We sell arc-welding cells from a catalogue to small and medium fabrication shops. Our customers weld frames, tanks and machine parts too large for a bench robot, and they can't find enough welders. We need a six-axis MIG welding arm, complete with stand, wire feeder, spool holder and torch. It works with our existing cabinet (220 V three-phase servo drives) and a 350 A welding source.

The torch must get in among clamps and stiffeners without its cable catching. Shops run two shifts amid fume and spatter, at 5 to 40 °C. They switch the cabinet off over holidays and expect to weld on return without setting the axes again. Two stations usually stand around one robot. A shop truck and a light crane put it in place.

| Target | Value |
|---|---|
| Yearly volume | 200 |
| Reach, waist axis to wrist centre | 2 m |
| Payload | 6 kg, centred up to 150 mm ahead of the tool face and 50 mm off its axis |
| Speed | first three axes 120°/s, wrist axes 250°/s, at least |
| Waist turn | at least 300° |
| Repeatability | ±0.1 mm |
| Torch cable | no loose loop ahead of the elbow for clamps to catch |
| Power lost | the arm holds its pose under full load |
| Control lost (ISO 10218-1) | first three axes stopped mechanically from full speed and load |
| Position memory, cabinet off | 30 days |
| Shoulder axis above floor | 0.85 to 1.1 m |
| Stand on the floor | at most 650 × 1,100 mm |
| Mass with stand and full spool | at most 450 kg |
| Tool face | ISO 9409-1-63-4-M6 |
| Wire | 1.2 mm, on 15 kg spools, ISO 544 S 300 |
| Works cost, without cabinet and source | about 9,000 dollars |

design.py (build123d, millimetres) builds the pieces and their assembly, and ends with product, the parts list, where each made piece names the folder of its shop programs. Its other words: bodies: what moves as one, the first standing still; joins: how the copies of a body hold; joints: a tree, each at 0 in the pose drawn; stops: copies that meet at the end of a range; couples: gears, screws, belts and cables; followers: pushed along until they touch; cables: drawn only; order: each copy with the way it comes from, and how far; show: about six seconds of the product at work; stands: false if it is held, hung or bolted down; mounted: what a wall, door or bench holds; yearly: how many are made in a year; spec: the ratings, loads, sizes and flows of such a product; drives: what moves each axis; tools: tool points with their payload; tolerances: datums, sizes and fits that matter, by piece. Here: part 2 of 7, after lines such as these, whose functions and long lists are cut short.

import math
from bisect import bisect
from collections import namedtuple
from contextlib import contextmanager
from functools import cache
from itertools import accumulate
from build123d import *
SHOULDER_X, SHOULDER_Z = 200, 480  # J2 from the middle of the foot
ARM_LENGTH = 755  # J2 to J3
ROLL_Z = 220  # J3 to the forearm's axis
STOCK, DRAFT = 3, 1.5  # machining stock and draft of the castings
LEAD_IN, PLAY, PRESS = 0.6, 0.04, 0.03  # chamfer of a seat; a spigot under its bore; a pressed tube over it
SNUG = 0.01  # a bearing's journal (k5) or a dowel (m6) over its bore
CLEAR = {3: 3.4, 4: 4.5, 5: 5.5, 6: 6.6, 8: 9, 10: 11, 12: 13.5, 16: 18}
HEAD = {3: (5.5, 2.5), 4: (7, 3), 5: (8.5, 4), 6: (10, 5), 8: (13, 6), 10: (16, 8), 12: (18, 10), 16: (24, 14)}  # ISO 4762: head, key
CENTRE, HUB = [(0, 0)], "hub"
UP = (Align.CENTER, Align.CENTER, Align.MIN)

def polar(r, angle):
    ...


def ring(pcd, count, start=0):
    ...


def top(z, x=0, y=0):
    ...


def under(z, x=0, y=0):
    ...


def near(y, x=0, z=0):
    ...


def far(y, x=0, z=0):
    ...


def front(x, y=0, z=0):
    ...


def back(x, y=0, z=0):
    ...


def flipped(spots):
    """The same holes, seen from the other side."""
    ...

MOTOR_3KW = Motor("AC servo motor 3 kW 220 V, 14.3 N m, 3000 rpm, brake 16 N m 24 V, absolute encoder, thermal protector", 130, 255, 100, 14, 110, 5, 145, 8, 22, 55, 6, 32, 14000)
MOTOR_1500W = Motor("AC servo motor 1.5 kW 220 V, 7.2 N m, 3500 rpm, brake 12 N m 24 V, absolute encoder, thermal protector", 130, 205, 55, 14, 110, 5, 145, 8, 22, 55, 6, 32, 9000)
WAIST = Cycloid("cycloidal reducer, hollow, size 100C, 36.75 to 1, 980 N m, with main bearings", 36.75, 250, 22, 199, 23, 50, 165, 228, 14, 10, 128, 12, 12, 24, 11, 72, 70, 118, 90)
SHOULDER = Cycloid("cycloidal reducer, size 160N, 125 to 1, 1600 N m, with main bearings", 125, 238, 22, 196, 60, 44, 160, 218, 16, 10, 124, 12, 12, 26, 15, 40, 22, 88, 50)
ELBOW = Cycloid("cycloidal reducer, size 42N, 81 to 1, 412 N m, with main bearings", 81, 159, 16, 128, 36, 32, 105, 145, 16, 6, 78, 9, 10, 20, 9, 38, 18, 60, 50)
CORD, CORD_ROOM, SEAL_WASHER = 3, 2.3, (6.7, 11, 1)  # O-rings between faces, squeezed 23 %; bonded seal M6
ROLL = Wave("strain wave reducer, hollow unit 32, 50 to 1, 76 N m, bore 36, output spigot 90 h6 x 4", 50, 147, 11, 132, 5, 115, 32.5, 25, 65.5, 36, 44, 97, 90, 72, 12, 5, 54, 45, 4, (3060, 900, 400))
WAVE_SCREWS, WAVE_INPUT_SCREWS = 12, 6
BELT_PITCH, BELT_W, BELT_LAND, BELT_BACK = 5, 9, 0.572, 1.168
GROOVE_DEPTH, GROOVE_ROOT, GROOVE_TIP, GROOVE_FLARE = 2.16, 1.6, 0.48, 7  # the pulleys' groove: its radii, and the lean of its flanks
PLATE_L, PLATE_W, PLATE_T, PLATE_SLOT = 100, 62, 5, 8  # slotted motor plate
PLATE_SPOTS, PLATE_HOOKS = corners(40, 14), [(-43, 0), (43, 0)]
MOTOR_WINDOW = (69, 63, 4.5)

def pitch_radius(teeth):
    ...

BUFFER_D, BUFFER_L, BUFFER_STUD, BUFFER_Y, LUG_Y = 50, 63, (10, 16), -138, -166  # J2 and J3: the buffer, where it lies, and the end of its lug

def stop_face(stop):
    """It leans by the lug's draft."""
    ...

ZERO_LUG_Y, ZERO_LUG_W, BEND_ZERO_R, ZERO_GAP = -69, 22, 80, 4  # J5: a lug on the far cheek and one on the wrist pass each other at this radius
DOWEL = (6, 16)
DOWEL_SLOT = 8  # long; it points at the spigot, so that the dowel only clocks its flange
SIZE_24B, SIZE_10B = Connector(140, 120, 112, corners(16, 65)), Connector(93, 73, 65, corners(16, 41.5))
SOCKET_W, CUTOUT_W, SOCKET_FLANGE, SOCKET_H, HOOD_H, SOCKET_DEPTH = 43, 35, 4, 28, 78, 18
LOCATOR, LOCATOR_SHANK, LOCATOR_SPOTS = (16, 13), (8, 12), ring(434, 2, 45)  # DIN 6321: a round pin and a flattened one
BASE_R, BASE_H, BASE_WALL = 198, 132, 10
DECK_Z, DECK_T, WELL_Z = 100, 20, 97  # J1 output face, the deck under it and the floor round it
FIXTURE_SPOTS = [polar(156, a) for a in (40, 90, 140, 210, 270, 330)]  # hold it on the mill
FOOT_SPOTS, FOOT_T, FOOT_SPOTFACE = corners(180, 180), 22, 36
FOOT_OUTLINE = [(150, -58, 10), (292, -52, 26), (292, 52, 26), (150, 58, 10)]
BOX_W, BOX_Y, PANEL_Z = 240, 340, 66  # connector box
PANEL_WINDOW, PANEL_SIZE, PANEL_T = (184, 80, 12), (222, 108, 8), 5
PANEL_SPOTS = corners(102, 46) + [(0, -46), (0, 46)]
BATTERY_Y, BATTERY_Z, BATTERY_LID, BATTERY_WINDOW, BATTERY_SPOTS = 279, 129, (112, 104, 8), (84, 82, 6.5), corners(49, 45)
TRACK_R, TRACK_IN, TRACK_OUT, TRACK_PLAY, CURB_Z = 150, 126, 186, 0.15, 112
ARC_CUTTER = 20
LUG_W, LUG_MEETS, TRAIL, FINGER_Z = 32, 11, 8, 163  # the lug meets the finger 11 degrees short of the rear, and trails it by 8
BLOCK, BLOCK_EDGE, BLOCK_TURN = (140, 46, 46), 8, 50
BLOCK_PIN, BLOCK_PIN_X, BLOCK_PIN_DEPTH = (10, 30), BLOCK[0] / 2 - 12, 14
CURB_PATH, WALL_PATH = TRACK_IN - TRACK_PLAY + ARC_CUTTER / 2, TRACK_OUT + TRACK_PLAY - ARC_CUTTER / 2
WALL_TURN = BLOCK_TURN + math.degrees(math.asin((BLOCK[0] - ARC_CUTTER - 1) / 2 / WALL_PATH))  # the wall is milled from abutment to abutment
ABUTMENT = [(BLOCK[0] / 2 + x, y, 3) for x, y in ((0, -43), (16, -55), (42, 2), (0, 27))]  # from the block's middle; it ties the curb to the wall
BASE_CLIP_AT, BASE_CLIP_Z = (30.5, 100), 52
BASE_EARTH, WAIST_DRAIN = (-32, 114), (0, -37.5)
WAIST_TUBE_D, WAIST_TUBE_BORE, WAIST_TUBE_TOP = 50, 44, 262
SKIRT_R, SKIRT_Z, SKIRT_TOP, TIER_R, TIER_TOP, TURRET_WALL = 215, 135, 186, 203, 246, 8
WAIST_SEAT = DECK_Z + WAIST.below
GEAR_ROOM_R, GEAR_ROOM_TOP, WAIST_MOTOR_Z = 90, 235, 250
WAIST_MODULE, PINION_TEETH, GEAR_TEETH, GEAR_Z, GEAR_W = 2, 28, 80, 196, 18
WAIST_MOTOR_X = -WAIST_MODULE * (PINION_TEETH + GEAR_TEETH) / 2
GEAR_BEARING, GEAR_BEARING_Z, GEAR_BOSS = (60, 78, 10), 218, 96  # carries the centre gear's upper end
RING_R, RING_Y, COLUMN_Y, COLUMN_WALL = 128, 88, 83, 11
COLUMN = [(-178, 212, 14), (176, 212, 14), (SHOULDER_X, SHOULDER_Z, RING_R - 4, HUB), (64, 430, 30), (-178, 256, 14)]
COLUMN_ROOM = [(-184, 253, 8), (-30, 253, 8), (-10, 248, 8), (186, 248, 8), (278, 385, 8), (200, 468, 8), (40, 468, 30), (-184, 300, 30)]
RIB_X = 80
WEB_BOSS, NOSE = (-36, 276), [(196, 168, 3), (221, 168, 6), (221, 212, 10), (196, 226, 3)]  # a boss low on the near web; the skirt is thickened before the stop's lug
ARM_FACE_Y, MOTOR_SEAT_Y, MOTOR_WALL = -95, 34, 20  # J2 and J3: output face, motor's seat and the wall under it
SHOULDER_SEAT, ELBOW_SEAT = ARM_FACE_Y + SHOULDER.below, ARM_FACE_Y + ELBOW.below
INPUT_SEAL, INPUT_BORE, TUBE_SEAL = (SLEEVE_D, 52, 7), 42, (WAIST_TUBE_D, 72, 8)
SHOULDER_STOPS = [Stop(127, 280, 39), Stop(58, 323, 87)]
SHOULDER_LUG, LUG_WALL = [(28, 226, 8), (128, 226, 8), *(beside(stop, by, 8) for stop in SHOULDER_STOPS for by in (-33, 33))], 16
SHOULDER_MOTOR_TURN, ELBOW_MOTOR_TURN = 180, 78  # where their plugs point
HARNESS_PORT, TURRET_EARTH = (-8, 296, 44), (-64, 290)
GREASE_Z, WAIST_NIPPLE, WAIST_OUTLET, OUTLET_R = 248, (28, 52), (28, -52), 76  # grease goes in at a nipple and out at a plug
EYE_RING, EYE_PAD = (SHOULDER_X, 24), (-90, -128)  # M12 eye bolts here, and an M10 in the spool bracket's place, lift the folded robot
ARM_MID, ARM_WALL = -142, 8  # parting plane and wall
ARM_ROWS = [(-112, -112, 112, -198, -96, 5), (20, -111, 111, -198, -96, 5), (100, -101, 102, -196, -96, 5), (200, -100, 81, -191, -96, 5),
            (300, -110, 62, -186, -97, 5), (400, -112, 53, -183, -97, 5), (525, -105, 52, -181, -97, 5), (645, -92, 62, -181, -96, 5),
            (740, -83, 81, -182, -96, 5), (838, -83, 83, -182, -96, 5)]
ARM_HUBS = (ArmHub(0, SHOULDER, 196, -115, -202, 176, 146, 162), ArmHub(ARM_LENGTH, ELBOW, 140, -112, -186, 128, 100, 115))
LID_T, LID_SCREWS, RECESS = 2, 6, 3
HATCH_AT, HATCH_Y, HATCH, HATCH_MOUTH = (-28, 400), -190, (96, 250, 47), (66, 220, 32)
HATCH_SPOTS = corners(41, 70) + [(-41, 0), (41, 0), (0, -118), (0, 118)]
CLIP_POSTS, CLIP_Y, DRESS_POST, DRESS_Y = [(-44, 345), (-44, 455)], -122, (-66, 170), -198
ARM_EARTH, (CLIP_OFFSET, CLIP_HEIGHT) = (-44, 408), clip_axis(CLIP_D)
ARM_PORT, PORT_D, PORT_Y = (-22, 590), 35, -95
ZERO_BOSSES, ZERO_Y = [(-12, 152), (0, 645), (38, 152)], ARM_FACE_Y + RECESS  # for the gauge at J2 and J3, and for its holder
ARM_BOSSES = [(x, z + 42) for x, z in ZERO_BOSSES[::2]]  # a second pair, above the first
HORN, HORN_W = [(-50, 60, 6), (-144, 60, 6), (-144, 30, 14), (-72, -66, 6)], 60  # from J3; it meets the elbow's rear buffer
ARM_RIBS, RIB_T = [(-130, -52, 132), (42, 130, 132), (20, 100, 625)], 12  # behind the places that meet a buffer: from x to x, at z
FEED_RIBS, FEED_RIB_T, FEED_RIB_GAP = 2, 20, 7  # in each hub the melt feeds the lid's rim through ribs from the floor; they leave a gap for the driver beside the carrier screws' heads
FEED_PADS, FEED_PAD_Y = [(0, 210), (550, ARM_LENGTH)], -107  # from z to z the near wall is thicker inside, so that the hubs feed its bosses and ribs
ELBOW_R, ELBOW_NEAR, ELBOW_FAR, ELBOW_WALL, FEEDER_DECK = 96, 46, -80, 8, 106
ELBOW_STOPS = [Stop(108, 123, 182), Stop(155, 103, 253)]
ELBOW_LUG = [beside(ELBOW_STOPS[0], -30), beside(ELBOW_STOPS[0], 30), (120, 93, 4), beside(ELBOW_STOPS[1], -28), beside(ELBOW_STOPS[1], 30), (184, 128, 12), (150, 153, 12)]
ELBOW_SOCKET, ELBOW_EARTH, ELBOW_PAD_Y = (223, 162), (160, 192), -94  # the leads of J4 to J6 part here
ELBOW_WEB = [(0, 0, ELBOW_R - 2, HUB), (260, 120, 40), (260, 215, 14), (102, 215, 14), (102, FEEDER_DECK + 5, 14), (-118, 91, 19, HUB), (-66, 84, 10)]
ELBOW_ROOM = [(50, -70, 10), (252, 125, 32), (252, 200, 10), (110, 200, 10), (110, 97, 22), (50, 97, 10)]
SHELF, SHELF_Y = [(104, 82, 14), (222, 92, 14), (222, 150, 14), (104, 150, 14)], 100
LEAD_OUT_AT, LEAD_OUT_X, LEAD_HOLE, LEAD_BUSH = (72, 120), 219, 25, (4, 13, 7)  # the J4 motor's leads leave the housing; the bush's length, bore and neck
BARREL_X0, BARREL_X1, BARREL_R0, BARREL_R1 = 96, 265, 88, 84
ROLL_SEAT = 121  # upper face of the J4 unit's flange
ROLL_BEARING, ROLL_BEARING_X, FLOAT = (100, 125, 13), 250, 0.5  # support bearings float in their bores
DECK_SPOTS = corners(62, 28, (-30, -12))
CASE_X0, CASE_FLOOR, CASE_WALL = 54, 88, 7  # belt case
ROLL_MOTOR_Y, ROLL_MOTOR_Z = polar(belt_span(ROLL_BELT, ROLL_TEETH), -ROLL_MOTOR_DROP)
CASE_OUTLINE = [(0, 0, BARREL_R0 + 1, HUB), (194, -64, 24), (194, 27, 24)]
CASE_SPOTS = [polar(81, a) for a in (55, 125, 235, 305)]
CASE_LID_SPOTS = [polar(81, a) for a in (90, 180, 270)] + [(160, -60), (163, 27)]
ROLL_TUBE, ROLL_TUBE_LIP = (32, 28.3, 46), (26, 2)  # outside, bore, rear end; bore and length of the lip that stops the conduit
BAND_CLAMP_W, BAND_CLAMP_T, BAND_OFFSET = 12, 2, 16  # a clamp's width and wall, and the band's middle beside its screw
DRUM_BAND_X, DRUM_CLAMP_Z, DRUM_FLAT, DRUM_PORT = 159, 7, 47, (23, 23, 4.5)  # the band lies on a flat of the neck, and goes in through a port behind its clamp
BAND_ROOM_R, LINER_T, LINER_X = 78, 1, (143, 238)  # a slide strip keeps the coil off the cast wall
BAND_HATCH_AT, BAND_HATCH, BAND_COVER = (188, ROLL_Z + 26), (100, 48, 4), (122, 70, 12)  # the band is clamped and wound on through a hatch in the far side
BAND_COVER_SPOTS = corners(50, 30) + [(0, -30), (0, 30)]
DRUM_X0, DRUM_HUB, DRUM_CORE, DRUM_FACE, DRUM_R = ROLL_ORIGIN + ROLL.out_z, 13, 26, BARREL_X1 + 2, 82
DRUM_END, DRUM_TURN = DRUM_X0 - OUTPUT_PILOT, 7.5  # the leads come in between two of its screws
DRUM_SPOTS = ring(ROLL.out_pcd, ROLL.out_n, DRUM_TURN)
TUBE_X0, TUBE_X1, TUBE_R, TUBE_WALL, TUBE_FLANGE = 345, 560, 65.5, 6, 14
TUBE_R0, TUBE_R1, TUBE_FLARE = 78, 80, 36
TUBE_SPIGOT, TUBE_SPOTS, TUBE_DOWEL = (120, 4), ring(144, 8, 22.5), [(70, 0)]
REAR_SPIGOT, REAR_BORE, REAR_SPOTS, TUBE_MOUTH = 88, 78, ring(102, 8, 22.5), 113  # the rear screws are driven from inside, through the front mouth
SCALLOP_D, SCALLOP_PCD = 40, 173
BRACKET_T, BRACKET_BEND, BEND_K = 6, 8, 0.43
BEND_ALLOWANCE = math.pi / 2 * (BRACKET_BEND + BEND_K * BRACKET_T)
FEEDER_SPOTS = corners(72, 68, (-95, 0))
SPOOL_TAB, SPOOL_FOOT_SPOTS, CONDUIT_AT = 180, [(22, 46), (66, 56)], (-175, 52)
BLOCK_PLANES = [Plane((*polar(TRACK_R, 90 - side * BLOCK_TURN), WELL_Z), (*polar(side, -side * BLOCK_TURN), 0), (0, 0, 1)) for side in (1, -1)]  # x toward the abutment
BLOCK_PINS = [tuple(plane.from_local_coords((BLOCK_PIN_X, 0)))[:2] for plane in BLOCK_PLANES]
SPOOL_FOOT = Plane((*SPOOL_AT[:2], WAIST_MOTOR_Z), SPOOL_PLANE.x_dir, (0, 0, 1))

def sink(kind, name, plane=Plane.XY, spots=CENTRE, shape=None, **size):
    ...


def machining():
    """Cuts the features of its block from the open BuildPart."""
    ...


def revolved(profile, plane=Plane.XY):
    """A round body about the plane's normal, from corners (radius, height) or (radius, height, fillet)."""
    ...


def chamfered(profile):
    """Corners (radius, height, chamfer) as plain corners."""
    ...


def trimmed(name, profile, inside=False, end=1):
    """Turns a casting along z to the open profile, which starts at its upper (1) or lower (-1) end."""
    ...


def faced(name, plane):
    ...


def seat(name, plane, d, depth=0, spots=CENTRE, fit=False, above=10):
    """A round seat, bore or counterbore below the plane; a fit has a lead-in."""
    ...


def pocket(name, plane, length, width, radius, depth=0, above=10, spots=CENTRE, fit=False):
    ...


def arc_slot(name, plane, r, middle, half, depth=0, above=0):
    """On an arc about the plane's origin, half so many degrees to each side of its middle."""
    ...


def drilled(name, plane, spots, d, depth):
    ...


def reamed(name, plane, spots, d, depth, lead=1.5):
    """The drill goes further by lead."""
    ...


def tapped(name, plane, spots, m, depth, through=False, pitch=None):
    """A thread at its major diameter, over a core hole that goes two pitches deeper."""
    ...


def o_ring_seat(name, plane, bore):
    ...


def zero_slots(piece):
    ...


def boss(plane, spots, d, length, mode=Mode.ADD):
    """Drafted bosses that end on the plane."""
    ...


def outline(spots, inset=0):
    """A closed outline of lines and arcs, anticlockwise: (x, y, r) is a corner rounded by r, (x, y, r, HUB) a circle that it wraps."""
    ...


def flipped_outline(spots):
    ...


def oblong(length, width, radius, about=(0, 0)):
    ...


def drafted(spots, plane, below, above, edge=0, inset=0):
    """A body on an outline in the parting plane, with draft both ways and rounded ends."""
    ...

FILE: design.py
def section(x, y0, y1, z0, z1, n, mid, slope):
    """A link's outline across x: y0 to y1 wide at height mid, z0 to z1 high, fuller as n rises, leaning in from mid by slope."""
    y, half, edges = (y0 + y1) / 2, (y1 - y0) / 2, []
    for high in (z1 - mid, z0 - mid):
        lean = min(slope * abs(high), 0.6 * half)
        turns = [k * math.pi / 400 for k in range(401)]
        rise = [abs(math.sin(t)) ** (2 / n) if 0 < k < 400 else 0 for k, t in enumerate(turns)]
        fine = [Vector(x, y + (half - lean * r) * math.copysign(abs(math.cos(t)) ** (2 / n), math.cos(t)), mid + high * r) for t, r in zip(turns, rise)]
        run = [0, *accumulate((b - a).length for a, b in zip(fine, fine[1:]))]
        spots = [(bisect(run, s := run[-1] * k / 12) - 1, s) for k in range(1, 12)]
        points = [fine[0], *(fine[i] + (fine[i + 1] - fine[i]) * ((s - run[i]) / (run[i + 1] - run[i])) for i, s in spots), fine[-1]]
        ways = [Vector(0, -lean, way * high).normalized() * (run[-1] / 12) for way in (1, -1)]
        edges.append(Edge.make_spline(points, ways, parameters=list(range(13)), scale=False))
    return Wire(edges)


def barrel_end(row, depth, mid):
    """Rows that close a link as a barrel about z."""
    x, y0, y1, z0, z1, n = row
    y, out = (y0 + y1) / 2, []
    for f in (0.12, 0.2, 0.3, 0.4, 0.5, 0.6, 0.7, 0.8, 0.87, 0.93, 0.97, 0.99, 1):
        fz = 1 - (1 - f) ** 4 * 1.3
        out.append((x + depth * (1 - math.sqrt(1 - f * f)), y + (y0 - y) * f, y + (y1 - y) * f, mid + (z0 - mid) * fz, mid + (z1 - mid) * fz, n))
    return out


def evenly(rows, count=40):
    """Rows at even steps, on curves that pass through the given ones without overshoot."""
    steps = [math.hypot(b[0] - a[0], max(abs(v - u) for u, v in zip(a[1:5], b[1:5]))) for a, b in zip(rows, rows[1:])]
    rates = [[(v - u) / h for u, v in zip(a, b)] for a, b, h in zip(rows, rows[1:], steps)]
    slopes = [rates[0], *([2 * p * q / (p + q) if p * q > 0 else 0 for p, q in zip(a, b)] for a, b in zip(rates, rates[1:])), rates[-1]]
    out = []
    for i in range(count):
        s, k = i * sum(steps) / (count - 1), 0
        while k < len(steps) - 1 and s > steps[k]:
            s, k = s - steps[k], k + 1
        t, h = s / steps[k], steps[k]
        out.append([(1 + 2 * t) * (1 - t) ** 2 * a + t * (1 - t) ** 2 * h * p + t * t * (3 - 2 * t) * b + t * t * (t - 1) * h * q for a, b, p, q in zip(rows[k], rows[k + 1], slopes[k], slopes[k + 1])])
    return out


def limb(rows, mid, plane, wall=0):
    """A smooth link along x through its rows, with a barrel at each end; with wall, the room inside it."""
    rows = [(r[0], r[1] + wall, r[2] - wall, r[3] + wall, r[4] - wall, r[5]) for r in rows]
    first, last = (rows[0][0] + wall, *rows[0][1:]), (rows[-1][0] - wall, *rows[-1][1:])
    rows = evenly(barrel_end(first, first[2], mid) + rows[1:-1] + barrel_end(last, -last[2], mid)[::-1])
    beside = [(rows[max(k - 1, 0)], rows[min(k + 1, len(rows) - 1)]) for k in range(len(rows))]
    steep = [min(math.hypot(1, max(abs(b[1] - a[1]), abs(b[2] - a[2])) / (b[0] - a[0])), 4) for a, b in beside]
    return Solid.make_loft([plane * section(*r, mid, math.tan(math.radians(DRAFT)) * s) for r, s in zip(rows, steep)])


def flank(module, teeth, backlash):
    """Radius and half angle of an involute tooth of 20 degrees, from root to tip."""
    r = module * teeth / 2
    base, root, tip = r * math.cos(math.radians(20)), r - 1.25 * module, r + module
    involute = lambda at: math.tan(a := math.acos(min(base / at, 1))) - a
    half = (math.pi * module / 2 - backlash) / (2 * r) + involute(r)
    return [(at, half - involute(at)) for at in (root, (root + tip) / 2, tip)]


def toothed(flanks, teeth, place=lambda r, a: (r * math.cos(a), r * math.sin(a))):
    """The outline of a gear with a tooth on +x."""
    sides = [[Vector(place(r, 2 * math.pi * k / teeth + way * a)) for r, a in flanks[::-way]] for k in range(teeth) for way in (-1, 1)]
    return Wire([e for side, after in zip(sides, sides[1:] + sides[:1]) for e in (Edge.make_three_point_arc(*side), Edge.make_line(side[-1], after[0]))])


def hobbed(module, teeth, z, width):
    backlash = 0.05 * module
    flanks = flank(module, teeth, backlash)
    flanks[2] = tuple(b + (b - a) / 10 for a, b in zip(*flanks[1:]))  # the gaps run out past the tips
    gaps = Solid.extrude(Face(Wire.make_circle(module * (teeth / 2 + 2)), [toothed(flanks, teeth)]), (0, 0, width))
    sink("hobbed", "teeth", top(z), CENTRE, gaps, module=module, teeth=teeth, z=z, width=width, backlash=backlash)


def groove_side(teeth, off=0):
    """Half an HTD 5M groove on +x, or a line so far off its wall: root, foot of the flank, its head, and the tip's end; then the centres of the two arcs."""
    tip = pitch_radius(teeth) - BELT_LAND
    root, across, along = Vector(tip - GROOVE_DEPTH + GROOVE_ROOT, 0), Vector(polar(1, 90 + GROOVE_FLARE)), Vector(polar(1, GROOVE_FLARE))
    start = root + across * (GROOVE_ROOT + GROOVE_TIP)
    corner = start + along * (math.sqrt((tip - GROOVE_TIP) ** 2 - start.dot(across) ** 2) - start.dot(along))
    return root - Vector(GROOVE_ROOT - off, 0), root + across * (GROOVE_ROOT - off), corner - across * (GROOVE_TIP + off), corner + corner.normalized() * (GROOVE_TIP + off), root, corner


def belt_gaps(teeth):
    """The grooves of a pulley as a sketch, the first on +x."""
    root, foot, head, end, _, _ = groove_side(teeth)
    with BuildSketch(mode=Mode.PRIVATE) as gap:
        with BuildLine():
            TangentArc(root, foot, tangent=(0, 1))
            flank = Line(foot, head)
            TangentArc(head, end, tangent=flank % 1)
            Polyline(end, end + Vector(1, 0), (end.X + 1, 0))
            mirror(about=Plane.XZ)
        make_face()
    with BuildSketch(mode=Mode.PRIVATE) as gaps, PolarLocations(0, teeth):
        add(gap.sketch)
    return gaps.sketch


def belt_grooves(plane, teeth, width):
    with BuildPart() as slots:
        extrude(belt_gaps(teeth), amount=width, dir=(0, 0, -1))
    sink("grooves", "belt grooves", plane, CENTRE, slots.part, teeth=teeth, depth=width)


def stop_lug(spots, root, inset=0):
    """From the wall at root to the lug's end; it has its outline where the buffers lie."""
    return drafted(spots, far(root), 0, root - LUG_Y, inset=inset + (BUFFER_Y - root) * math.tan(math.radians(DRAFT)))


def sheet(profile, thickness, bends=()):
    """A flat profile with square bends along x. A bend (y, out, up) starts at y; its flange lies toward out and folds up (1) or down (-1)."""
    sink("sheet", "outline", profile=profile.face(), thickness=thickness, bends=bends)
    part = blank = Solid.extrude(profile.face(), (0, 0, thickness))
    for y, out, up in bends:
        start, end = (Plane((0, y + out * s, 0), z_dir=(0, out, 0)) for s in (0, BEND_ALLOWANCE))
        axis = Axis((0, y, thickness + BRACKET_BEND if up > 0 else -BRACKET_BEND), (out * up, 0, 0))
        part = part.split(start, Keep.BOTTOM)
        root = part.faces().filter_by(start).sort_by(Axis(start.origin, start.z_dir))[-1]
        flange = blank.split(end, Keep.TOP).translate((0, -out * BEND_ALLOWANCE, 0)).rotate(axis, 90)
        part = part + Solid.revolve(root, 90, axis) + flange
    add(part)


def cut_round(spots, d):
    """Holes in the open sketch."""
    with Locations(*spots):
        Circle(d / 2, mode=Mode.SUBTRACT)


def sleeve(bore, outside, z0, z1):
    return revolved([(bore / 2, z0), (outside / 2, z0), (outside / 2, z1), (bore / 2, z1)])


# ================================================================ castings
# Each is its skin, with stock on the faces that are machined, less its cores, which run out into their prints.
# The foundry brings the aluminium ones to T6 before they are machined; their process lists no such step
@cache
def base_skin():
    parting, boss_r = top(-STOCK), WAIST.output / 2 + 9
    with BuildPart() as skin:
        add(revolved([(0, -STOCK), (BASE_R, -STOCK), (BASE_R - 3.5, BASE_H, 3), (0, BASE_H)]))
        add(drafted(oblong(BOX_W, 226, 12, (0, BOX_Y + 5.5 - 113)), parting, 0, BASE_H - 2, 6))
        with PolarLocations(0, 4, 45):
            add(drafted(FOOT_OUTLINE, parting, 0, FOOT_T + 2 * STOCK, 4))
            for y in (-42, 42):  # a rib at each side of each bolt
                add(Solid.make_loft([(top(z, x, y) * outline(oblong(length, width, 3))).outer_wire() for z, x, length, width in ((15, 224, 112, 13), (88, 180, 24, 9))]))
        curb, wall = TRACK_IN + STOCK, TRACK_OUT - STOCK
        add(revolved([(0, DECK_Z + RECESS + STOCK), (boss_r, DECK_Z + RECESS + STOCK, 2), (boss_r + 2, WELL_Z, 4), (curb - 12, WELL_Z, 2), (curb - 11, CURB_Z, 2),
                      (curb - 0.4, CURB_Z, 2), (curb, WELL_Z), (wall, WELL_Z), (wall + 1, BASE_H + 1), (0, BASE_H + 1)]), mode=Mode.SUBTRACT)
        for plane, shape in zip(BLOCK_PLANES, (ABUTMENT, flipped_outline(ABUTMENT))):
            add(drafted(shape, plane.offset(-1), 0, BLOCK[2]))
        add(drafted(oblong(*BATTERY_LID, (0, BATTERY_Y)), top(BATTERY_Z - 6), 0, 6 + STOCK, inset=-1))
    return skin.part


@cache
def base_cores():
    inner, ceiling, seat_z, hole = BASE_R - BASE_WALL, WELL_Z - BASE_WALL, DECK_Z - DECK_T - STOCK, WAIST_TUBE_D / 2 - STOCK
    with BuildPart() as box:
        add(drafted(oblong(BOX_W - 2 * BASE_WALL, 200, 8, (0, BOX_Y - BASE_WALL + 2 - 100)), top(-STOCK), 30, BASE_H - 2 - BASE_WALL, 4))
        add(revolved([(0, ceiling - 2), (BASE_R - 4, ceiling - 2), (BASE_R - 4, BASE_H), (0, BASE_H)]), mode=Mode.SUBTRACT)
    with BuildPart() as core:
        add(revolved([(0, -35), (inner - 2, -35), (inner, -STOCK), (inner - 2.5, ceiling, 6), (88, ceiling, 4), (82, seat_z, 3), (hole, seat_z, 3), (hole - 1, DECK_Z, 3), (0, DECK_Z)]))
        with Locations((0, 0, ceiling - 26)), PolarLocations(135, 6):  # ribs under the deck
            Box(112, 8, 30, align=UP, mode=Mode.SUBTRACT)
        boss(under(BASE_CLIP_Z - STOCK), flipped([BASE_CLIP_AT, BASE_EARTH]), 20, 44, Mode.SUBTRACT)  # posts for the harness's clamp and the earth lug
        boss(under(WELL_Z - BLOCK_PIN_DEPTH - 7), flipped(BLOCK_PINS), 24, 14, Mode.SUBTRACT)
        add(box.part)
    return [core.part]


def make_base():
    with BuildPart() as base, machining():
        add(base_skin())
        add(base_cores(), mode=Mode.SUBTRACT)
        faced("foot", under(0))
        drilled("fixture holes", top(WELL_Z), FIXTURE_SPOTS, CLEAR[8], BASE_WALL + 1)
        seat("seat of the carrier screws", under(DECK_Z - DECK_T), 170, above=25)
        seat("guide tube bore", under(DECK_Z - DECK_T), WAIST_TUBE_D, DECK_T - 2, fit=True)
        seat("deck boss", top(DECK_Z + RECESS), WAIST.output + 26)
        seat("J1 carrier pilot", top(DECK_Z + RECESS), WAIST.output, RECESS, fit=True)
        o_ring_seat("J1 carrier O-ring", top(DECK_Z), WAIST.o_ring)
        drilled("J1 carrier screws", top(DECK_Z), ring(WAIST.out_pcd, WAIST.out_n, 15), CLEAR[WAIST.out_m], DECK_T + 2)
        seat("bolt seats", top(FOOT_T), FOOT_SPOTFACE, spots=FOOT_SPOTS)
        drilled("foot bolts", under(0), FOOT_SPOTS, CLEAR[16], FOOT_T + STOCK + 1)
        reamed("locating pins", under(0), flipped(LOCATOR_SPOTS), LOCATOR[0], LOCATOR[1] + 1)
        arc_slot("track's curb", top(WELL_Z), CURB_PATH, 90, BLOCK_TURN + 12, above=BASE_H)
        arc_slot("track's wall", top(WELL_Z), WALL_PATH, 90, WALL_TURN, above=BASE_H)
        reamed("pins of the stop blocks", top(WELL_Z), BLOCK_PINS, BLOCK_PIN[0], BLOCK_PIN_DEPTH)
        tapped("grease drain", under(DECK_Z - DECK_T, *WAIST_DRAIN), CENTRE, 8, DECK_T, through=True, pitch=1)
        zero_slots("Base")
        pocket("battery lid seat", top(BATTERY_Z, 0, BATTERY_Y), BATTERY_LID[0] + 6, BATTERY_LID[1] + 6, 11)
        pocket("battery window", top(BATTERY_Z, 0, BATTERY_Y), *BATTERY_WINDOW, BASE_WALL + 4)
        tapped("battery lid screws", top(BATTERY_Z, 0, BATTERY_Y), BATTERY_SPOTS, 4, BASE_WALL + 2, through=True)
        seat("clamp and earth posts", under(BASE_CLIP_Z), 24, spots=flipped([BASE_CLIP_AT, BASE_EARTH]))
        tapped("clamp and earth screws", under(BASE_CLIP_Z), flipped([BASE_CLIP_AT, BASE_EARTH]), 6, 13)
        faced("connector face", near(BOX_Y))
        pocket("connector window", near(BOX_Y, 0, PANEL_Z), *PANEL_WINDOW, BASE_WALL + 3)
        tapped("connector plate screws", near(BOX_Y, 0, PANEL_Z), PANEL_SPOTS, 5, BASE_WALL + 1, through=True)
    return base.part


def track_piece(turn, off, z, inset):
    """A stretch of the track, even about the rear; each end lies off a radius that is turned so far from the rear."""
    r0, r1 = TRACK_IN + inset, TRACK_OUT - inset
    inner, outer = (polar(r, 90 - turn + math.degrees(math.asin(off / r))) for r in (r0, r1))
    with BuildSketch(mode=Mode.PRIVATE) as piece:
        with BuildLine():
            ThreePointArc(inner, (0, r0), (-inner[0], inner[1]))
            ThreePointArc(outer, (0, r1), (-outer[0], outer[1]))
            Line(inner, outer)
            Line((-inner[0], inner[1]), (-outer[0], outer[1]))
        make_face()
        fillet(piece.vertices(), 3)
    return top(z) * piece.face()


@cache
def trailing_stop_skin():
    """About J1, z from the track's floor. The turret's lug passes just over its shoulders, which keeps it from tipping."""
    shoulder, finger, slope = WAIST_SEAT - 2 - WELL_Z, FINGER_Z - WELL_Z, math.tan(math.radians(DRAFT))
    with BuildPart() as skin:
        for turn, off, z0, z1, inset in ((BLOCK_TURN - TRAIL, BLOCK[0] / 2, -STOCK, shoulder, -STOCK - 1), (LUG_MEETS, LUG_W / 2, shoulder, finger, 3)):
            loft([track_piece(turn, off + (z - max(z0, 0)) * slope, z, inset + (z - z0) * slope) for z in (z0, z1)], ruled=True)
    return skin.part


def make_trailing_stop():
    with BuildPart() as stop, machining():
        add(trailing_stop_skin())
        faced("sole", under(0))
        for name, r in (("inner face", TRACK_IN - ARC_CUTTER / 2), ("outer face", TRACK_OUT + ARC_CUTTER / 2)):
            arc_slot(name, under(0), r, 270, 24, WAIST_SEAT - WELL_Z - 1)
    return stop.part


def reducer_core(unit, seat_y, ring_r, rim_y, land, plane):
    """The room for a cycloidal reducer, along y, with its print on the far side."""
    pilot, flange, wall_y = unit.pilot / 2 - STOCK, unit.flange / 2 - 2, MOTOR_SEAT_Y - MOTOR_WALL
    return revolved(chamfered([(0, rim_y - 40), (flange - 2, rim_y - 40), (flange, rim_y + 2), (flange, seat_y - STOCK), (pilot, seat_y - STOCK), (pilot, seat_y + land),
                               (ring_r - 11, seat_y + land + 4, 3), (ring_r - 11, wall_y, 4), (0, wall_y)]), plane)


def drive_seats(name, unit, motor, seat_y, x=0, z=0, turn=0):
    """The seats of a cycloidal reducer, and of the motor and lip seal opposite it. The input bore is bored with the first, and the others are centred on it."""
    reducer_side, motor_side = far(seat_y, x, z), near(MOTOR_SEAT_Y, x, z)
    seat(f"{name} reducer seat", reducer_side, unit.flange + 2, above=42)
    seat(f"{name} reducer pilot", reducer_side, unit.pilot, 3.4 * unit.case_m + 8, fit=True)
    tapped(f"{name} reducer screws", reducer_side, ring(unit.case_pcd, unit.case_n), unit.case_m, 1.5 * unit.case_m + 7)
    seat(f"{name} input bore", far(MOTOR_SEAT_Y - MOTOR_WALL, x, z), INPUT_BORE, MOTOR_WALL + STOCK + 1, fit=True)
    seat(f"{name} motor seat", motor_side, 170)
    seat(f"{name} motor pilot", motor_side, motor.pilot, motor.pilot_h + 1, fit=True)
    seat(f"{name} lip seal", motor_side.offset(-motor.pilot_h - 1), INPUT_SEAL[1], INPUT_SEAL[2] + 0.5, fit=True)
    tapped(f"{name} motor screws", motor_side, ring(motor.pcd, 4, 45 + turn), motor.screw, 13.5)  # blind, as grease lies behind them
    tapped(f"{name} grease outlet", motor_side, [polar(OUTLET_R, turn - 90)], 8, MOTOR_WALL, through=True, pitch=1)


@cache
def turret_skin():
    shoulder = near(0, SHOULDER_X, SHOULDER_Z)
    with BuildPart() as skin:
        add(revolved([(0, SKIRT_Z - 10), (190, SKIRT_Z - 8), (SKIRT_R, SKIRT_Z - 2), (SKIRT_R, SKIRT_TOP, 7), (TIER_R + 1, SKIRT_TOP + 6, 4), (TIER_R - 1, TIER_TOP - 6, 22), (0, TIER_TOP)]))
        add(drafted(COLUMN, Plane.XZ, COLUMN_Y, COLUMN_Y, 8))
        add(revolved([(0, -RING_Y), (RING_R - 2.3, -RING_Y, 2), (RING_R, 0), (RING_R - 2.3, RING_Y + 2, 6), (0, RING_Y + 2)], shoulder))
        add(revolved([(0, MOTOR_SEAT_Y + STOCK), (RING_R - 17, MOTOR_SEAT_Y + STOCK, 8), (RING_R - 14, RING_Y + 3), (0, RING_Y + 3)], shoulder), mode=Mode.SUBTRACT)
        add(drafted(oblong(100, 44, 8, (-78, WAIST_MOTOR_Z - 15)), Plane.XZ, 158, 0, 3))  # pad for the spool's bracket
        add(Solid.make_loft([(far(y, RIB_X, z) * outline(oblong(width, height, 3))).outer_wire() for y, z, width, height in ((76, 308, 15, 152), (112, 242, 10, 16))]))
        add(stop_lug(SHOULDER_LUG, 4 - COLUMN_Y) - drafted(SHOULDER_LUG, far(LUG_Y), -LUG_Y, 0, inset=LUG_WALL))  # an arch, from wall to deck
        add(drafted(oblong(44, 44, 8, (EYE_PAD[0], WAIST_MOTOR_Z - 19)), Plane.XZ, 0, 22 - EYE_PAD[1], 3))  # pad for an eye bolt
        boss(far(-RING_Y - STOCK), [TURRET_EARTH], 18, 14)
        boss(near(COLUMN_Y + 8), flipped([WEB_BOSS]), 26, 10)
        add(drafted(NOSE, Plane.XZ, LUG_W, LUG_W, 2))
    return skin.part


@cache
def turret_cores():
    skirt, hub_r, raw_seat = SKIRT_R - TURRET_WALL, WAIST.flange / 2 + 2, WAIST_SEAT - STOCK
    with BuildPart() as bowl:
        add(revolved(chamfered([(0, 70), (skirt, 112), (skirt, SKIRT_TOP - 4, 2), (TIER_R - TURRET_WALL, SKIRT_TOP + 3, 2), (TIER_R - TURRET_WALL - 1, GEAR_ROOM_TOP - 4, 10), (GEAR_ROOM_R + 10, GEAR_ROOM_TOP - 2, 4),
                                (GEAR_ROOM_R + 10, raw_seat + 42, 4), (hub_r, raw_seat + 33, 2), (hub_r, raw_seat), (WAIST.pilot / 2 - STOCK, raw_seat), (WAIST.pilot / 2 - STOCK, raw_seat + 27),
                                (GEAR_ROOM_R, raw_seat + 36), (GEAR_ROOM_R, GEAR_ROOM_TOP, 3), (0, GEAR_ROOM_TOP)])))
        with Locations((0, 0, raw_seat + 20)), PolarLocations(154, 4, 45):  # ribs from the hub to the skirt
            Box(114, 8, 75, align=UP, mode=Mode.SUBTRACT)
        with Locations((166, 0, raw_seat + 1)):  # the lug that meets the trailing stop
            Box(92, LUG_W, 35, align=UP, mode=Mode.SUBTRACT)
        boss(under(GEAR_Z - 20, WAIST_MOTOR_X), CENTRE, 86, 62, Mode.SUBTRACT)
        add(revolved(chamfered([(0, GEAR_Z - 24), (GEAR_ROOM_R - 1, GEAR_Z - 24), (GEAR_ROOM_R - 1, GEAR_ROOM_TOP - 0.5, 3), (0, GEAR_ROOM_TOP - 0.5)])))
        add(revolved([(0, GEAR_Z - 12), (36, GEAR_Z - 12, 5), (36, GEAR_ROOM_TOP - 1), (0, GEAR_ROOM_TOP - 1)], top(0, WAIST_MOTOR_X)))  # room for the pinion
        add(sleeve(GEAR_BEARING[1] - 12, GEAR_BOSS, GEAR_BEARING_Z - 1 - STOCK, GEAR_ROOM_TOP + 2), mode=Mode.SUBTRACT)
    with BuildPart() as column:
        add(drafted(COLUMN_ROOM, Plane.XZ, COLUMN_Y - COLUMN_WALL, COLUMN_Y - COLUMN_WALL, 4))
        with Locations(near(0, SHOULDER_X, SHOULDER_Z)):
            Cylinder(RING_R + 1, 2 * RING_Y, mode=Mode.SUBTRACT)
    return [bowl.part, column.part, reducer_core(SHOULDER, SHOULDER_SEAT, RING_R, -RING_Y, 30, near(0, SHOULDER_X, SHOULDER_Z))]


def make_turret():
    hub, motor_seat = under(WAIST_SEAT), top(WAIST_MOTOR_Z, WAIST_MOTOR_X)
    with BuildPart() as turret, machining():
        add(turret_skin())
        add(turret_cores(), mode=Mode.SUBTRACT)
        faced("skirt", under(SKIRT_Z))
        seat("J1 reducer seat", hub, 2 * TRACK_OUT + 8, above=16)
        seat("J1 reducer pilot", hub, WAIST.pilot, WAIST.above + 2, fit=True)
        tapped("J1 reducer screws", hub, ring(WAIST.case_pcd, WAIST.case_n), WAIST.case_m, 22)
        seat("boss of the gear's bearing", under(GEAR_BEARING_Z - 1), GEAR_BOSS + 4, above=5)
        seat("centre gear's bearing", under(GEAR_BEARING_Z - 1), GEAR_BEARING[1], GEAR_BEARING[2] + 1 + FLOAT, fit=True)
        seat("way for the seal", under(GEAR_ROOM_TOP + 1), TUBE_SEAL[1] + 2)
        seat("guide tube seal", under(GEAR_ROOM_TOP + 1), TUBE_SEAL[1], TUBE_SEAL[2], fit=True)
        seat("guide tube bore", under(GEAR_ROOM_TOP + 1), WAIST_TUBE_D + 4, 16)
        pocket("J1 motor seat", motor_seat, 144, 136, 12, spots=[(-4, 0)])
        seat("J1 motor pilot", motor_seat, MOTOR_3KW.pilot, MOTOR_3KW.pilot_h + CORD_ROOM, fit=True)
        seat("way for the pinion", motor_seat, 66, 19)
        tapped("J1 motor screws", motor_seat, ring(MOTOR_3KW.pcd, 4, 45), MOTOR_3KW.screw, 19, through=True)
        seat("grease seats", top(GREASE_Z), 14, spots=[WAIST_NIPPLE, WAIST_OUTLET], above=5)
        for name, spot in (("grease nipple", WAIST_NIPPLE), ("grease outlet", WAIST_OUTLET)):
            tapped(name, top(GREASE_Z), [spot], 8, GREASE_Z - GEAR_ROOM_TOP + 1, through=True, pitch=1)
        pocket("spool bracket seat", top(WAIST_MOTOR_Z, -78, 141), 130, 76, 12)
        tapped("spool bracket screws", SPOOL_FOOT, flipped(SPOOL_FOOT_SPOTS), 10, 20, through=True)
        drive_seats("J2", SHOULDER, MOTOR_3KW, SHOULDER_SEAT, SHOULDER_X, SHOULDER_Z, SHOULDER_MOTOR_TURN)
        for stop in SHOULDER_STOPS:
            tapped("buffer", stop_face(stop), CENTRE, BUFFER_STUD[0], LUG_WALL + 3, through=True)
        zero_slots("Turret")
        for plane in (top(SHOULDER_Z + RING_R - 2, *EYE_RING), top(WAIST_MOTOR_Z, *EYE_PAD)):
            seat("eye bolt seat", plane, 32)
            tapped("eye bolt", plane, CENTRE, 12, 22)
        seat("earth point", far(-RING_Y, *TURRET_EARTH), 22)
        tapped("earth screw", far(-RING_Y, *TURRET_EARTH), CENTRE, 6, 16, through=True)
        seat("harness port", far(-COLUMN_Y, *HARNESS_PORT[:2]), HARNESS_PORT[2], COLUMN_WALL + 2, fit=True)
    return turret.part


ARM_PLANE = Plane((0, 0, 0), (0, 0, 1), (0, 1, 0))


@cache
def upper_arm_skin():
    with BuildPart() as skin:
        add(limb(ARM_ROWS, ARM_MID, ARM_PLANE))
        for hub in ARM_HUBS:
            boss(near(ARM_FACE_Y + RECESS + STOCK, 0, hub.z), CENTRE, hub.boss, 40)
            boss(far(hub.lid_y - STOCK, 0, hub.z), CENTRE, hub.lid_d, 36)
        add(drafted(oblong(*HATCH, HATCH_AT), far(-165), 0, -165 - HATCH_Y + STOCK, inset=-1))
        boss(near(PORT_Y + STOCK), flipped([ARM_PORT]), PORT_D + 14, 12)
        boss(far(DRESS_Y - STOCK), [DRESS_POST], 20, 22)
        boss(near(ZERO_Y), flipped(ZERO_BOSSES), 26, 12)
        boss(near(ZERO_Y), flipped(ARM_BOSSES), 18, 12)
        add(drafted(HORN, far(ARM_MID, 0, ARM_LENGTH), HORN_W / 2, HORN_W / 2, 3))
    return skin.part

@cache
def upper_arm_cores():
    with BuildPart() as core:
        add(limb(ARM_ROWS, ARM_MID, ARM_PLANE, ARM_WALL))
        for hub in ARM_HUBS:
            boss(far(hub.floor - STOCK, 0, hub.z), CENTRE, hub.mouth + 12, 24, Mode.SUBTRACT)  # floor under the carrier screws
            boss(near(hub.lid_y + 22, 0, hub.z), CENTRE, hub.lid_d - 2, 20, Mode.SUBTRACT)  # rim for the lid's screws
            boss(far(hub.lid_y - 30, 0, hub.z), CENTRE, hub.mouth - 10, 70)
            with Locations(far(ARM_MID, 0, hub.z)), PolarLocations((hub.reducer.out_pcd + HEAD[hub.reducer.out_m][0]) / 2 + FEED_RIB_GAP, FEED_RIBS):
                Box(hub.mouth / 2, FEED_RIB_T, ARM_FACE_Y - hub.lid_y, align=(Align.MIN, Align.CENTER, Align.CENTER), mode=Mode.SUBTRACT)
        add(drafted(oblong(*HATCH_MOUTH, HATCH_AT), far(-160), 0, 60, inset=-1))
        boss(far(CLIP_Y - STOCK), [*CLIP_POSTS, ARM_EARTH], 16, 24, Mode.SUBTRACT)
        for x0, x1, z in ARM_RIBS:
            with Locations((x0, ARM_MID, z)):
                Box(x1 - x0, 120, RIB_T, align=(Align.MIN, Align.CENTER, Align.CENTER), mode=Mode.SUBTRACT)
        for z0, z1 in FEED_PADS:
            with Locations((0, FEED_PAD_Y, z0)):
                Box(ARM_HUBS[0].boss, ARM_WALL, z1 - z0, align=(Align.CENTER, Align.MIN, Align.MIN), mode=Mode.SUBTRACT)
    return [core.part]


def make_upper_arm():
    with BuildPart() as arm, machining():
        add(upper_arm_skin())
        add(upper_arm_cores(), mode=Mode.SUBTRACT)
        for hub, name in zip(ARM_HUBS, ("J2", "J3")):
            unit, face, lid = hub.reducer, near(ARM_FACE_Y + RECESS, 0, hub.z), far(hub.lid_y, 0, hub.z)
            seat(f"{name} hub face", face, hub.boss + 4)
            seat(f"{name} carrier pilot", face, unit.output, RECESS, fit=True)
            o_ring_seat(f"{name} carrier O-ring", face.offset(-RECESS), unit.o_ring)
            drilled(f"{name} carrier screws", face.offset(-RECESS), ring(unit.out_pcd, unit.out_n), CLEAR[unit.out_m], ARM_FACE_Y - hub.floor + 1)
            seat(f"{name} lid face", lid, hub.lid_d + 4)
            seat(f"{name} screw seat", far(hub.floor, 0, hub.z), hub.mouth, above=100)
            tapped(f"{name} grease nipple", far(hub.floor, 0, hub.z), CENTRE, 8, ARM_FACE_Y - hub.floor, through=True, pitch=1)
            tapped(f"{name} lid screws", lid, ring(hub.lid_pcd, LID_SCREWS, 30), 4, 10)
        seat("cable port face", near(PORT_Y, *ARM_PORT), PORT_D + 18)
        seat("cable port", near(PORT_Y, *ARM_PORT), PORT_D, 16, fit=True)
        pocket("hatch face", far(HATCH_Y, *HATCH_AT), HATCH[0] + 6, HATCH[1] + 6, HATCH[2] + 3)
        tapped("hatch screws", far(HATCH_Y, *HATCH_AT), HATCH_SPOTS, 4, 10)
        seat("clamp and earth posts", far(CLIP_Y), 20, spots=[*CLIP_POSTS, ARM_EARTH])
        tapped("clamp and earth screws", far(CLIP_Y), [*CLIP_POSTS, ARM_EARTH], 6, 13)
        seat("post for the welding leads", far(DRESS_Y), 24, spots=[DRESS_POST])
        tapped("screw of their clip", far(DRESS_Y), [DRESS_POST], 6, 18, through=True)
        zero_slots("Upper arm")
        tapped("gauge holder", near(ZERO_Y, *ZERO_BOSSES[2]), CENTRE, 6, 7)
    return arm.part


@cache
def elbow_skin():
    x0, x1 = BARREL_X0 - STOCK, BARREL_X1 + STOCK
    with BuildPart() as skin:
        add(drafted(ELBOW_WEB, Plane.XZ, ELBOW_NEAR - 2, -ELBOW_FAR, 8))
        add(revolved([(0, x0 - 14), (BARREL_R0 - 20, x0 - 3), (BARREL_R0, x0 + 1), (BARREL_R0, x0 + 45, 200), (BARREL_R1, x1 - 1), (BARREL_R1 - 34, x1 + 2.5), (0, x1 + 14)], front(0, 0, ROLL_Z)))
        add(revolved([(0, -RING_Y), (ELBOW_R - 2.3, -RING_Y, 2), (ELBOW_R, 0), (ELBOW_R - 1.3, ELBOW_NEAR, 3), (0, ELBOW_NEAR)], near(0)))
        add(drafted(SHELF, Plane.XZ, SHELF_Y, 0, 8))
        add(revolved([(0, MOTOR_SEAT_Y + STOCK), (88, MOTOR_SEAT_Y + STOCK, 2), (89, ELBOW_NEAR + 1), (0, ELBOW_NEAR + 1)], near(0)), mode=Mode.SUBTRACT)
        add(stop_lug(ELBOW_LUG, ELBOW_FAR + ELBOW_WALL))
        for pad, root in ((oblong(SOCKET_W + 2, SIZE_10B.flange + 6, 5, ELBOW_SOCKET), ELBOW_FAR + ELBOW_WALL), (oblong(*(v + 4 for v in BAND_COVER), BAND_HATCH_AT), -52)):
            add(drafted(pad, far(root), 0, root - ELBOW_PAD_Y + STOCK))
        boss(far(-RING_Y - STOCK), [ELBOW_EARTH], 18, 14)
    return skin.part


@cache
def elbow_cores():
    axis, bore, bearing = front(0, 0, ROLL_Z), ROLL.body / 2 - STOCK, ROLL_BEARING[1] / 2 - 7
    with BuildPart() as room:
        add(drafted(ELBOW_ROOM, Plane.XZ, ELBOW_NEAR - 2 - ELBOW_WALL, -ELBOW_FAR - ELBOW_WALL, 4))
        add(drafted(SHELF, Plane.XZ, SHELF_Y - ELBOW_WALL, 0, 3, ELBOW_WALL + 1))
        with Locations(near(0)):
            Cylinder(ELBOW_R - 1, 200, mode=Mode.SUBTRACT)
        with Locations(front(180, 0, ROLL_Z)):
            Cylinder(BARREL_R1 - 1, 200, mode=Mode.SUBTRACT)
        with Locations((100, ELBOW_FAR, 84)):  # the wall is twice as thick under the lug
            Box(92, 2 * ELBOW_WALL, 100, align=Align.MIN, mode=Mode.SUBTRACT)
        add(drafted(oblong(CUTOUT_W, SIZE_10B.cutout, 3, ELBOW_SOCKET), Plane.XZ, 15, RING_Y + 32, inset=-3))  # joins the two rooms, and opens them to the socket
        add(drafted(oblong(*BAND_HATCH, BAND_HATCH_AT), far(-50), 0, 70, inset=-1))
        add(revolved([(0, 45), (ROLL.flange / 2 - 2, 62), (ROLL.flange / 2 - 2, ROLL_SEAT - STOCK), (bore, ROLL_SEAT - STOCK), (bore, ROLL_SEAT + 15), (BAND_ROOM_R, ROLL_SEAT + 19, 3),
                      (BAND_ROOM_R, ROLL_BEARING_X - 9, 3), (bearing, ROLL_BEARING_X - 6), (bearing, BARREL_X1 + 40), (0, BARREL_X1 + 55)], axis))
    return [room.part, reducer_core(ELBOW, ELBOW_SEAT, ELBOW_R + 2, -RING_Y, 20, near(0))]


def make_elbow_housing():
    rear, mouth = back(BARREL_X0, 0, ROLL_Z), front(BARREL_X1, 0, ROLL_Z)
    with BuildPart() as elbow, machining():
        add(elbow_skin())
        add(elbow_cores(), mode=Mode.SUBTRACT)
        drive_seats("J3", ELBOW, MOTOR_1500W, ELBOW_SEAT, turn=ELBOW_MOTOR_TURN)
        for stop in ELBOW_STOPS:
            tapped("buffer", stop_face(stop), CENTRE, BUFFER_STUD[0], BUFFER_STUD[1] + 3)
        seat("earth point", far(-RING_Y, *ELBOW_EARTH), 22)
        tapped("earth screw", far(-RING_Y, *ELBOW_EARTH), CENTRE, 6, 16, through=True)
        pocket("socket seat", far(ELBOW_PAD_Y, *ELBOW_SOCKET), SOCKET_W + 8, SIZE_10B.flange + 14, 10.5, above=4)
        tapped("socket screws", far(ELBOW_PAD_Y, *ELBOW_SOCKET), SIZE_10B.spots, 4, 10)
        pocket("band cover seat", far(ELBOW_PAD_Y, *BAND_HATCH_AT), BAND_COVER[0] + 6, BAND_COVER[1] + 6, 10.5, above=4)
        tapped("band cover screws", far(ELBOW_PAD_Y, *BAND_HATCH_AT), BAND_COVER_SPOTS, 4, 10)
        zero_slots("Elbow housing")
        seat("face for their bush", front(LEAD_OUT_X, *LEAD_OUT_AT), LEAD_HOLE + 8, above=4)
        drilled("way out for the J4 leads", front(LEAD_OUT_X), [LEAD_OUT_AT], LEAD_HOLE, ELBOW_WALL + 2)
        seat("belt case face", rear, 2 * BARREL_R0 + 8)
        seat("J4 reducer seat", back(ROLL_SEAT, 0, ROLL_Z), ROLL.flange + 2, above=30)
        seat("J4 reducer pilot", back(ROLL_SEAT, 0, ROLL_Z), ROLL.body, 18, fit=True)
        tapped("J4 reducer screws", back(ROLL_SEAT, 0, ROLL_Z), ring(ROLL.pcd, WAVE_SCREWS), ROLL.screw, 11)
        tapped("belt case screws", rear, flipped(CASE_SPOTS), 5, 12)
        faced("barrel's mouth", mouth)
        seat("support bearing", mouth, ROLL_BEARING[1], BARREL_X1 - ROLL_BEARING_X + FLOAT, fit=True)
        seat("bearing's shoulder", mouth, ROLL_BEARING[1] - 7, BARREL_X1 - ROLL_BEARING_X + 9)
        pocket("feeder deck", top(FEEDER_DECK, -50, -17), 200, 150, 12)
        tapped("feeder bracket screws", top(FEEDER_DECK), DECK_SPOTS, 8, 13)
        drilled("room for the tip of a feeder screw", top(FEEDER_DECK), [FEEDER_SPOTS[1]], 8, 3)
    return elbow.part


@cache
def belt_case_skin():
    """About the J4 axis, z from the elbow's face toward the rear."""
    height, floor = BARREL_X0 - CASE_X0 + STOCK, BARREL_X0 - CASE_FLOOR + STOCK - 1
    shape = flipped_outline(CASE_OUTLINE)
    with BuildPart() as skin:
        add(drafted(shape, top(-STOCK), 0, height + STOCK))
        add(drafted(shape, top(height + 1), height + 1 - floor, 0, 4, CASE_WALL), mode=Mode.SUBTRACT)
        boss(top(height), flipped(CASE_SPOTS + CASE_LID_SPOTS[:3]), 13, height - 4)
        boss(top(height), flipped(CASE_LID_SPOTS[3:]), 13, height - 4)
    return skin.part


def motor_window(name, plane, wall):
    pocket(f"{name} plate seat", plane, PLATE_L + PLATE_SLOT + 2, PLATE_W + 4, 8.5, above=5)
    pocket(f"{name} motor window", plane, *MOTOR_WINDOW, wall + 2)
    tapped(f"{name} plate screws", plane, PLATE_SPOTS, 5, wall, through=True)


def make_belt_case():
    height, floor = BARREL_X0 - CASE_X0, BARREL_X0 - CASE_FLOOR
    with BuildPart() as case, machining():
        add(belt_case_skin())
        faced("front face", under(0))
        faced("rim", top(height))
        seat("way for the reducer", top(floor), ROLL.body + 7, floor + 1, above=height)
        motor_window("J4", top(floor, ROLL_MOTOR_Y, -ROLL_MOTOR_Z), floor)
        seat("screw heads", top(height), 9.5, 12, flipped(CASE_SPOTS))
        drilled("case screws", top(height - 12), flipped(CASE_SPOTS), CLEAR[5], height - 11)
        tapped("lid screws", top(height), flipped(CASE_LID_SPOTS), 4, 10)
    return case.part


@cache
def roll_drum_skin():
    """Along the forearm's axis, which is its z."""
    neck = ROLL_BEARING[0] / 2 + STOCK
    return revolved([(0, DRUM_END - 6), (neck, DRUM_END - 2), (neck, DRUM_FACE - 6), (DRUM_R, DRUM_FACE - 2), (TUBE_R0, TUBE_X0 + 2), (TUBE_R0 - 22, TUBE_X0 + 4.5), (0, TUBE_X0 + 7)])


@cache
def roll_drum_cores():
    bore = REAR_SPIGOT / 2 - STOCK
    return [revolved([(0, DRUM_X0 - 40), (DRUM_CORE / 2, DRUM_X0 - 36), (DRUM_CORE / 2, DRUM_X0 + DRUM_HUB + STOCK), (40, DRUM_X0 + DRUM_HUB + STOCK), (40, DRUM_X0 + 30), (43, DRUM_X0 + 36), (43, DRUM_FACE + 8, 4), (DRUM_R - 8, DRUM_FACE + 9, 6),
                      (TUBE_R0 - 6, TUBE_X0 - 24, 6), (bore, TUBE_X0 - 19), (bore, TUBE_X0 + 45), (0, TUBE_X0 + 60)])]


def make_roll_drum():
    """The pilot that centres it on the reducer is turned in one chucking with the support bearing's journal."""
    pilot, relief = ROLL.spigot / 2, ROLL.shaft / 2 + 1
    journal, shoulder, spigot, tube = (ROLL_BEARING[0] + SNUG) / 2, ROLL_BEARING_X + ROLL_BEARING[2], REAR_SPIGOT / 2, ROLL_TUBE[0] / 2
    with BuildPart() as drum, machining():
        add(roll_drum_skin())
        add(roll_drum_cores(), mode=Mode.SUBTRACT)
        faced("hub's rim", under(DRUM_END))
        trimmed("neck and bearing seat", [(journal - 2, DRUM_END), (journal - 1, DRUM_END + 1), (journal - 1, ROLL_BEARING_X - 6), (journal, ROLL_BEARING_X - 3),
                                          (journal, shoulder), (journal + 3, shoulder), (journal + 3, DRUM_FACE), (DRUM_R - 1, DRUM_FACE), (DRUM_R + 1, DRUM_FACE + 2)], end=-1)
        trimmed("J4 output pilot and guide tube bore", [(pilot + LEAD_IN, DRUM_END), (pilot, DRUM_END + LEAD_IN), (pilot, DRUM_X0), (relief, DRUM_X0), (relief, DRUM_X0 + 2),
                                                        (tube + LEAD_IN, DRUM_X0 + 2), (tube, DRUM_X0 + 2 + LEAD_IN), (tube, DRUM_X0 + DRUM_HUB + STOCK + 1)], True, -1)
        faced("flange face", top(TUBE_X0))
        trimmed("spigot bore", [(spigot + LEAD_IN, TUBE_X0), (spigot, TUBE_X0 - LEAD_IN), (spigot, TUBE_X0 - 22)], True)
        trimmed("seat of the screws", [(42, DRUM_X0 + 36), (42, DRUM_X0 + DRUM_HUB), (tube - 1, DRUM_X0 + DRUM_HUB)], True)
        drilled("J4 output screws", under(DRUM_X0), flipped(DRUM_SPOTS), CLEAR[ROLL.out_m], DRUM_HUB + 1)
        tapped("forearm tube screws", top(TUBE_X0), REAR_SPOTS, 6, 13)
        reamed("dowel", top(TUBE_X0), TUBE_DOWEL, DOWEL[0], DOWEL[1] / 2 + 1, 0.3)
        pocket("flat for the band's clamp", back(-DRUM_FLAT, 0, DRUM_BAND_X - 4), 42, 2 * BAND_OFFSET + 6, 6.5)
        pocket("way in for the wrist's leads", back(-DRUM_FLAT, DRUM_CLAMP_Z - (BAND_CLAMP_W + DRUM_PORT[0]) / 2, DRUM_BAND_X + 1), *DRUM_PORT, 20, 1)
        tapped("screw of the band's clamp", back(-DRUM_FLAT, DRUM_CLAMP_Z, DRUM_BAND_X - BAND_OFFSET), CENTRE, 4, 10)
        zero_slots("Roll drum")
    return drum.part


@cache
def forearm_tube_skin():
    z0, z1, flare = TUBE_X0 - TUBE_SPIGOT[1] - STOCK, TUBE_X1 + TUBE_SPIGOT[1] + STOCK, TUBE_X1 - TUBE_FLANGE
    rear, spigot = REAR_SPIGOT / 2 + STOCK, TUBE_SPIGOT[0] / 2 + STOCK
    return revolved([(0, z0 - 3), (rear, z0 + 1), (rear + 1, TUBE_X0 - 4), (TUBE_R0, TUBE_X0 - 2), (TUBE_R0 - 0.5, TUBE_X0 + 10, 8), (TUBE_R, TUBE_X0 + 26, 20), (TUBE_R + 0.5, 440, 400),
                     (TUBE_R, flare - TUBE_FLARE + 6, 20), (TUBE_R1, flare + 2, 10), (TUBE_R1, TUBE_X1 + 2), (spigot + 1, TUBE_X1 + 4), (spigot, z1 - 1), (0, z1 + 3)])


@cache
def forearm_tube_cores():
    bore, rear, mouth, ledge = TUBE_R - TUBE_WALL, REAR_BORE / 2, TUBE_MOUTH / 2, TUBE_X0 + TUBE_FLANGE + STOCK
    return [revolved([(0, TUBE_X0 - 60), (rear, TUBE_X0 - 45), (rear, ledge), (mouth - 2, ledge), (bore, ledge + 10), (bore, TUBE_X1 - 20), (mouth, TUBE_X1 - 6), (mouth, TUBE_X1 + 45), (0, TUBE_X1 + 60)])]


def make_forearm_tube():
    length, ledge, flare = TUBE_SPIGOT[1], TUBE_X0 + TUBE_FLANGE, TUBE_X1 - TUBE_FLANGE
    with BuildPart() as tube, machining():
        add(forearm_tube_skin())
        add(forearm_tube_cores(), mode=Mode.SUBTRACT)
        for name, face, end, rim, d in (("rear", TUBE_X0, -1, TUBE_R0, REAR_SPIGOT), ("front", TUBE_X1, 1, TUBE_R1, TUBE_SPIGOT[0])):
            tip, spigot, plane = face + end * length, (d - PLAY) / 2, top if end > 0 else under
            faced(f"{name} end", plane(tip))
            trimmed(f"{name} spigot", [(spigot - LEAD_IN, tip), (spigot, tip - end * LEAD_IN), (spigot, face), (rim - 1, face), (rim + 1, face - 2 * end)], end=end)
        reamed("rear dowel", under(TUBE_X0), TUBE_DOWEL, DOWEL[0], DOWEL[1] / 2 + 1, 0.3)
        pocket("front dowel", top(TUBE_X1), DOWEL_SLOT, DOWEL[0] + PLAY, DOWEL[0] / 2, DOWEL[1] / 2 + 1, 1, TUBE_DOWEL)
        trimmed("seat of the rear screws", [(TUBE_MOUTH / 2, ledge + 10), (TUBE_MOUTH / 2, ledge), (REAR_BORE / 2 - 1, ledge)], True)
        drilled("rear screws", under(TUBE_X0), REAR_SPOTS, CLEAR[6], TUBE_FLANGE + 1)
        sink("scallops", "seats of the front screws", top(flare), ring(SCALLOP_PCD, len(TUBE_SPOTS), 22.5), Solid.make_cylinder(SCALLOP_D / 2, TUBE_FLARE, under(0)), d=SCALLOP_D, depth=TUBE_FLARE)
        drilled("front screws", top(TUBE_X1), TUBE_SPOTS, CLEAR[6], TUBE_FLANGE + 1)
    return tube.part


def zero_lug(x0, x1, root):
    return drafted(oblong(x1 - x0, ZERO_LUG_W, 4, ((x0 + x1) / 2, 0)), far(root), 0, root - ZERO_LUG_Y)
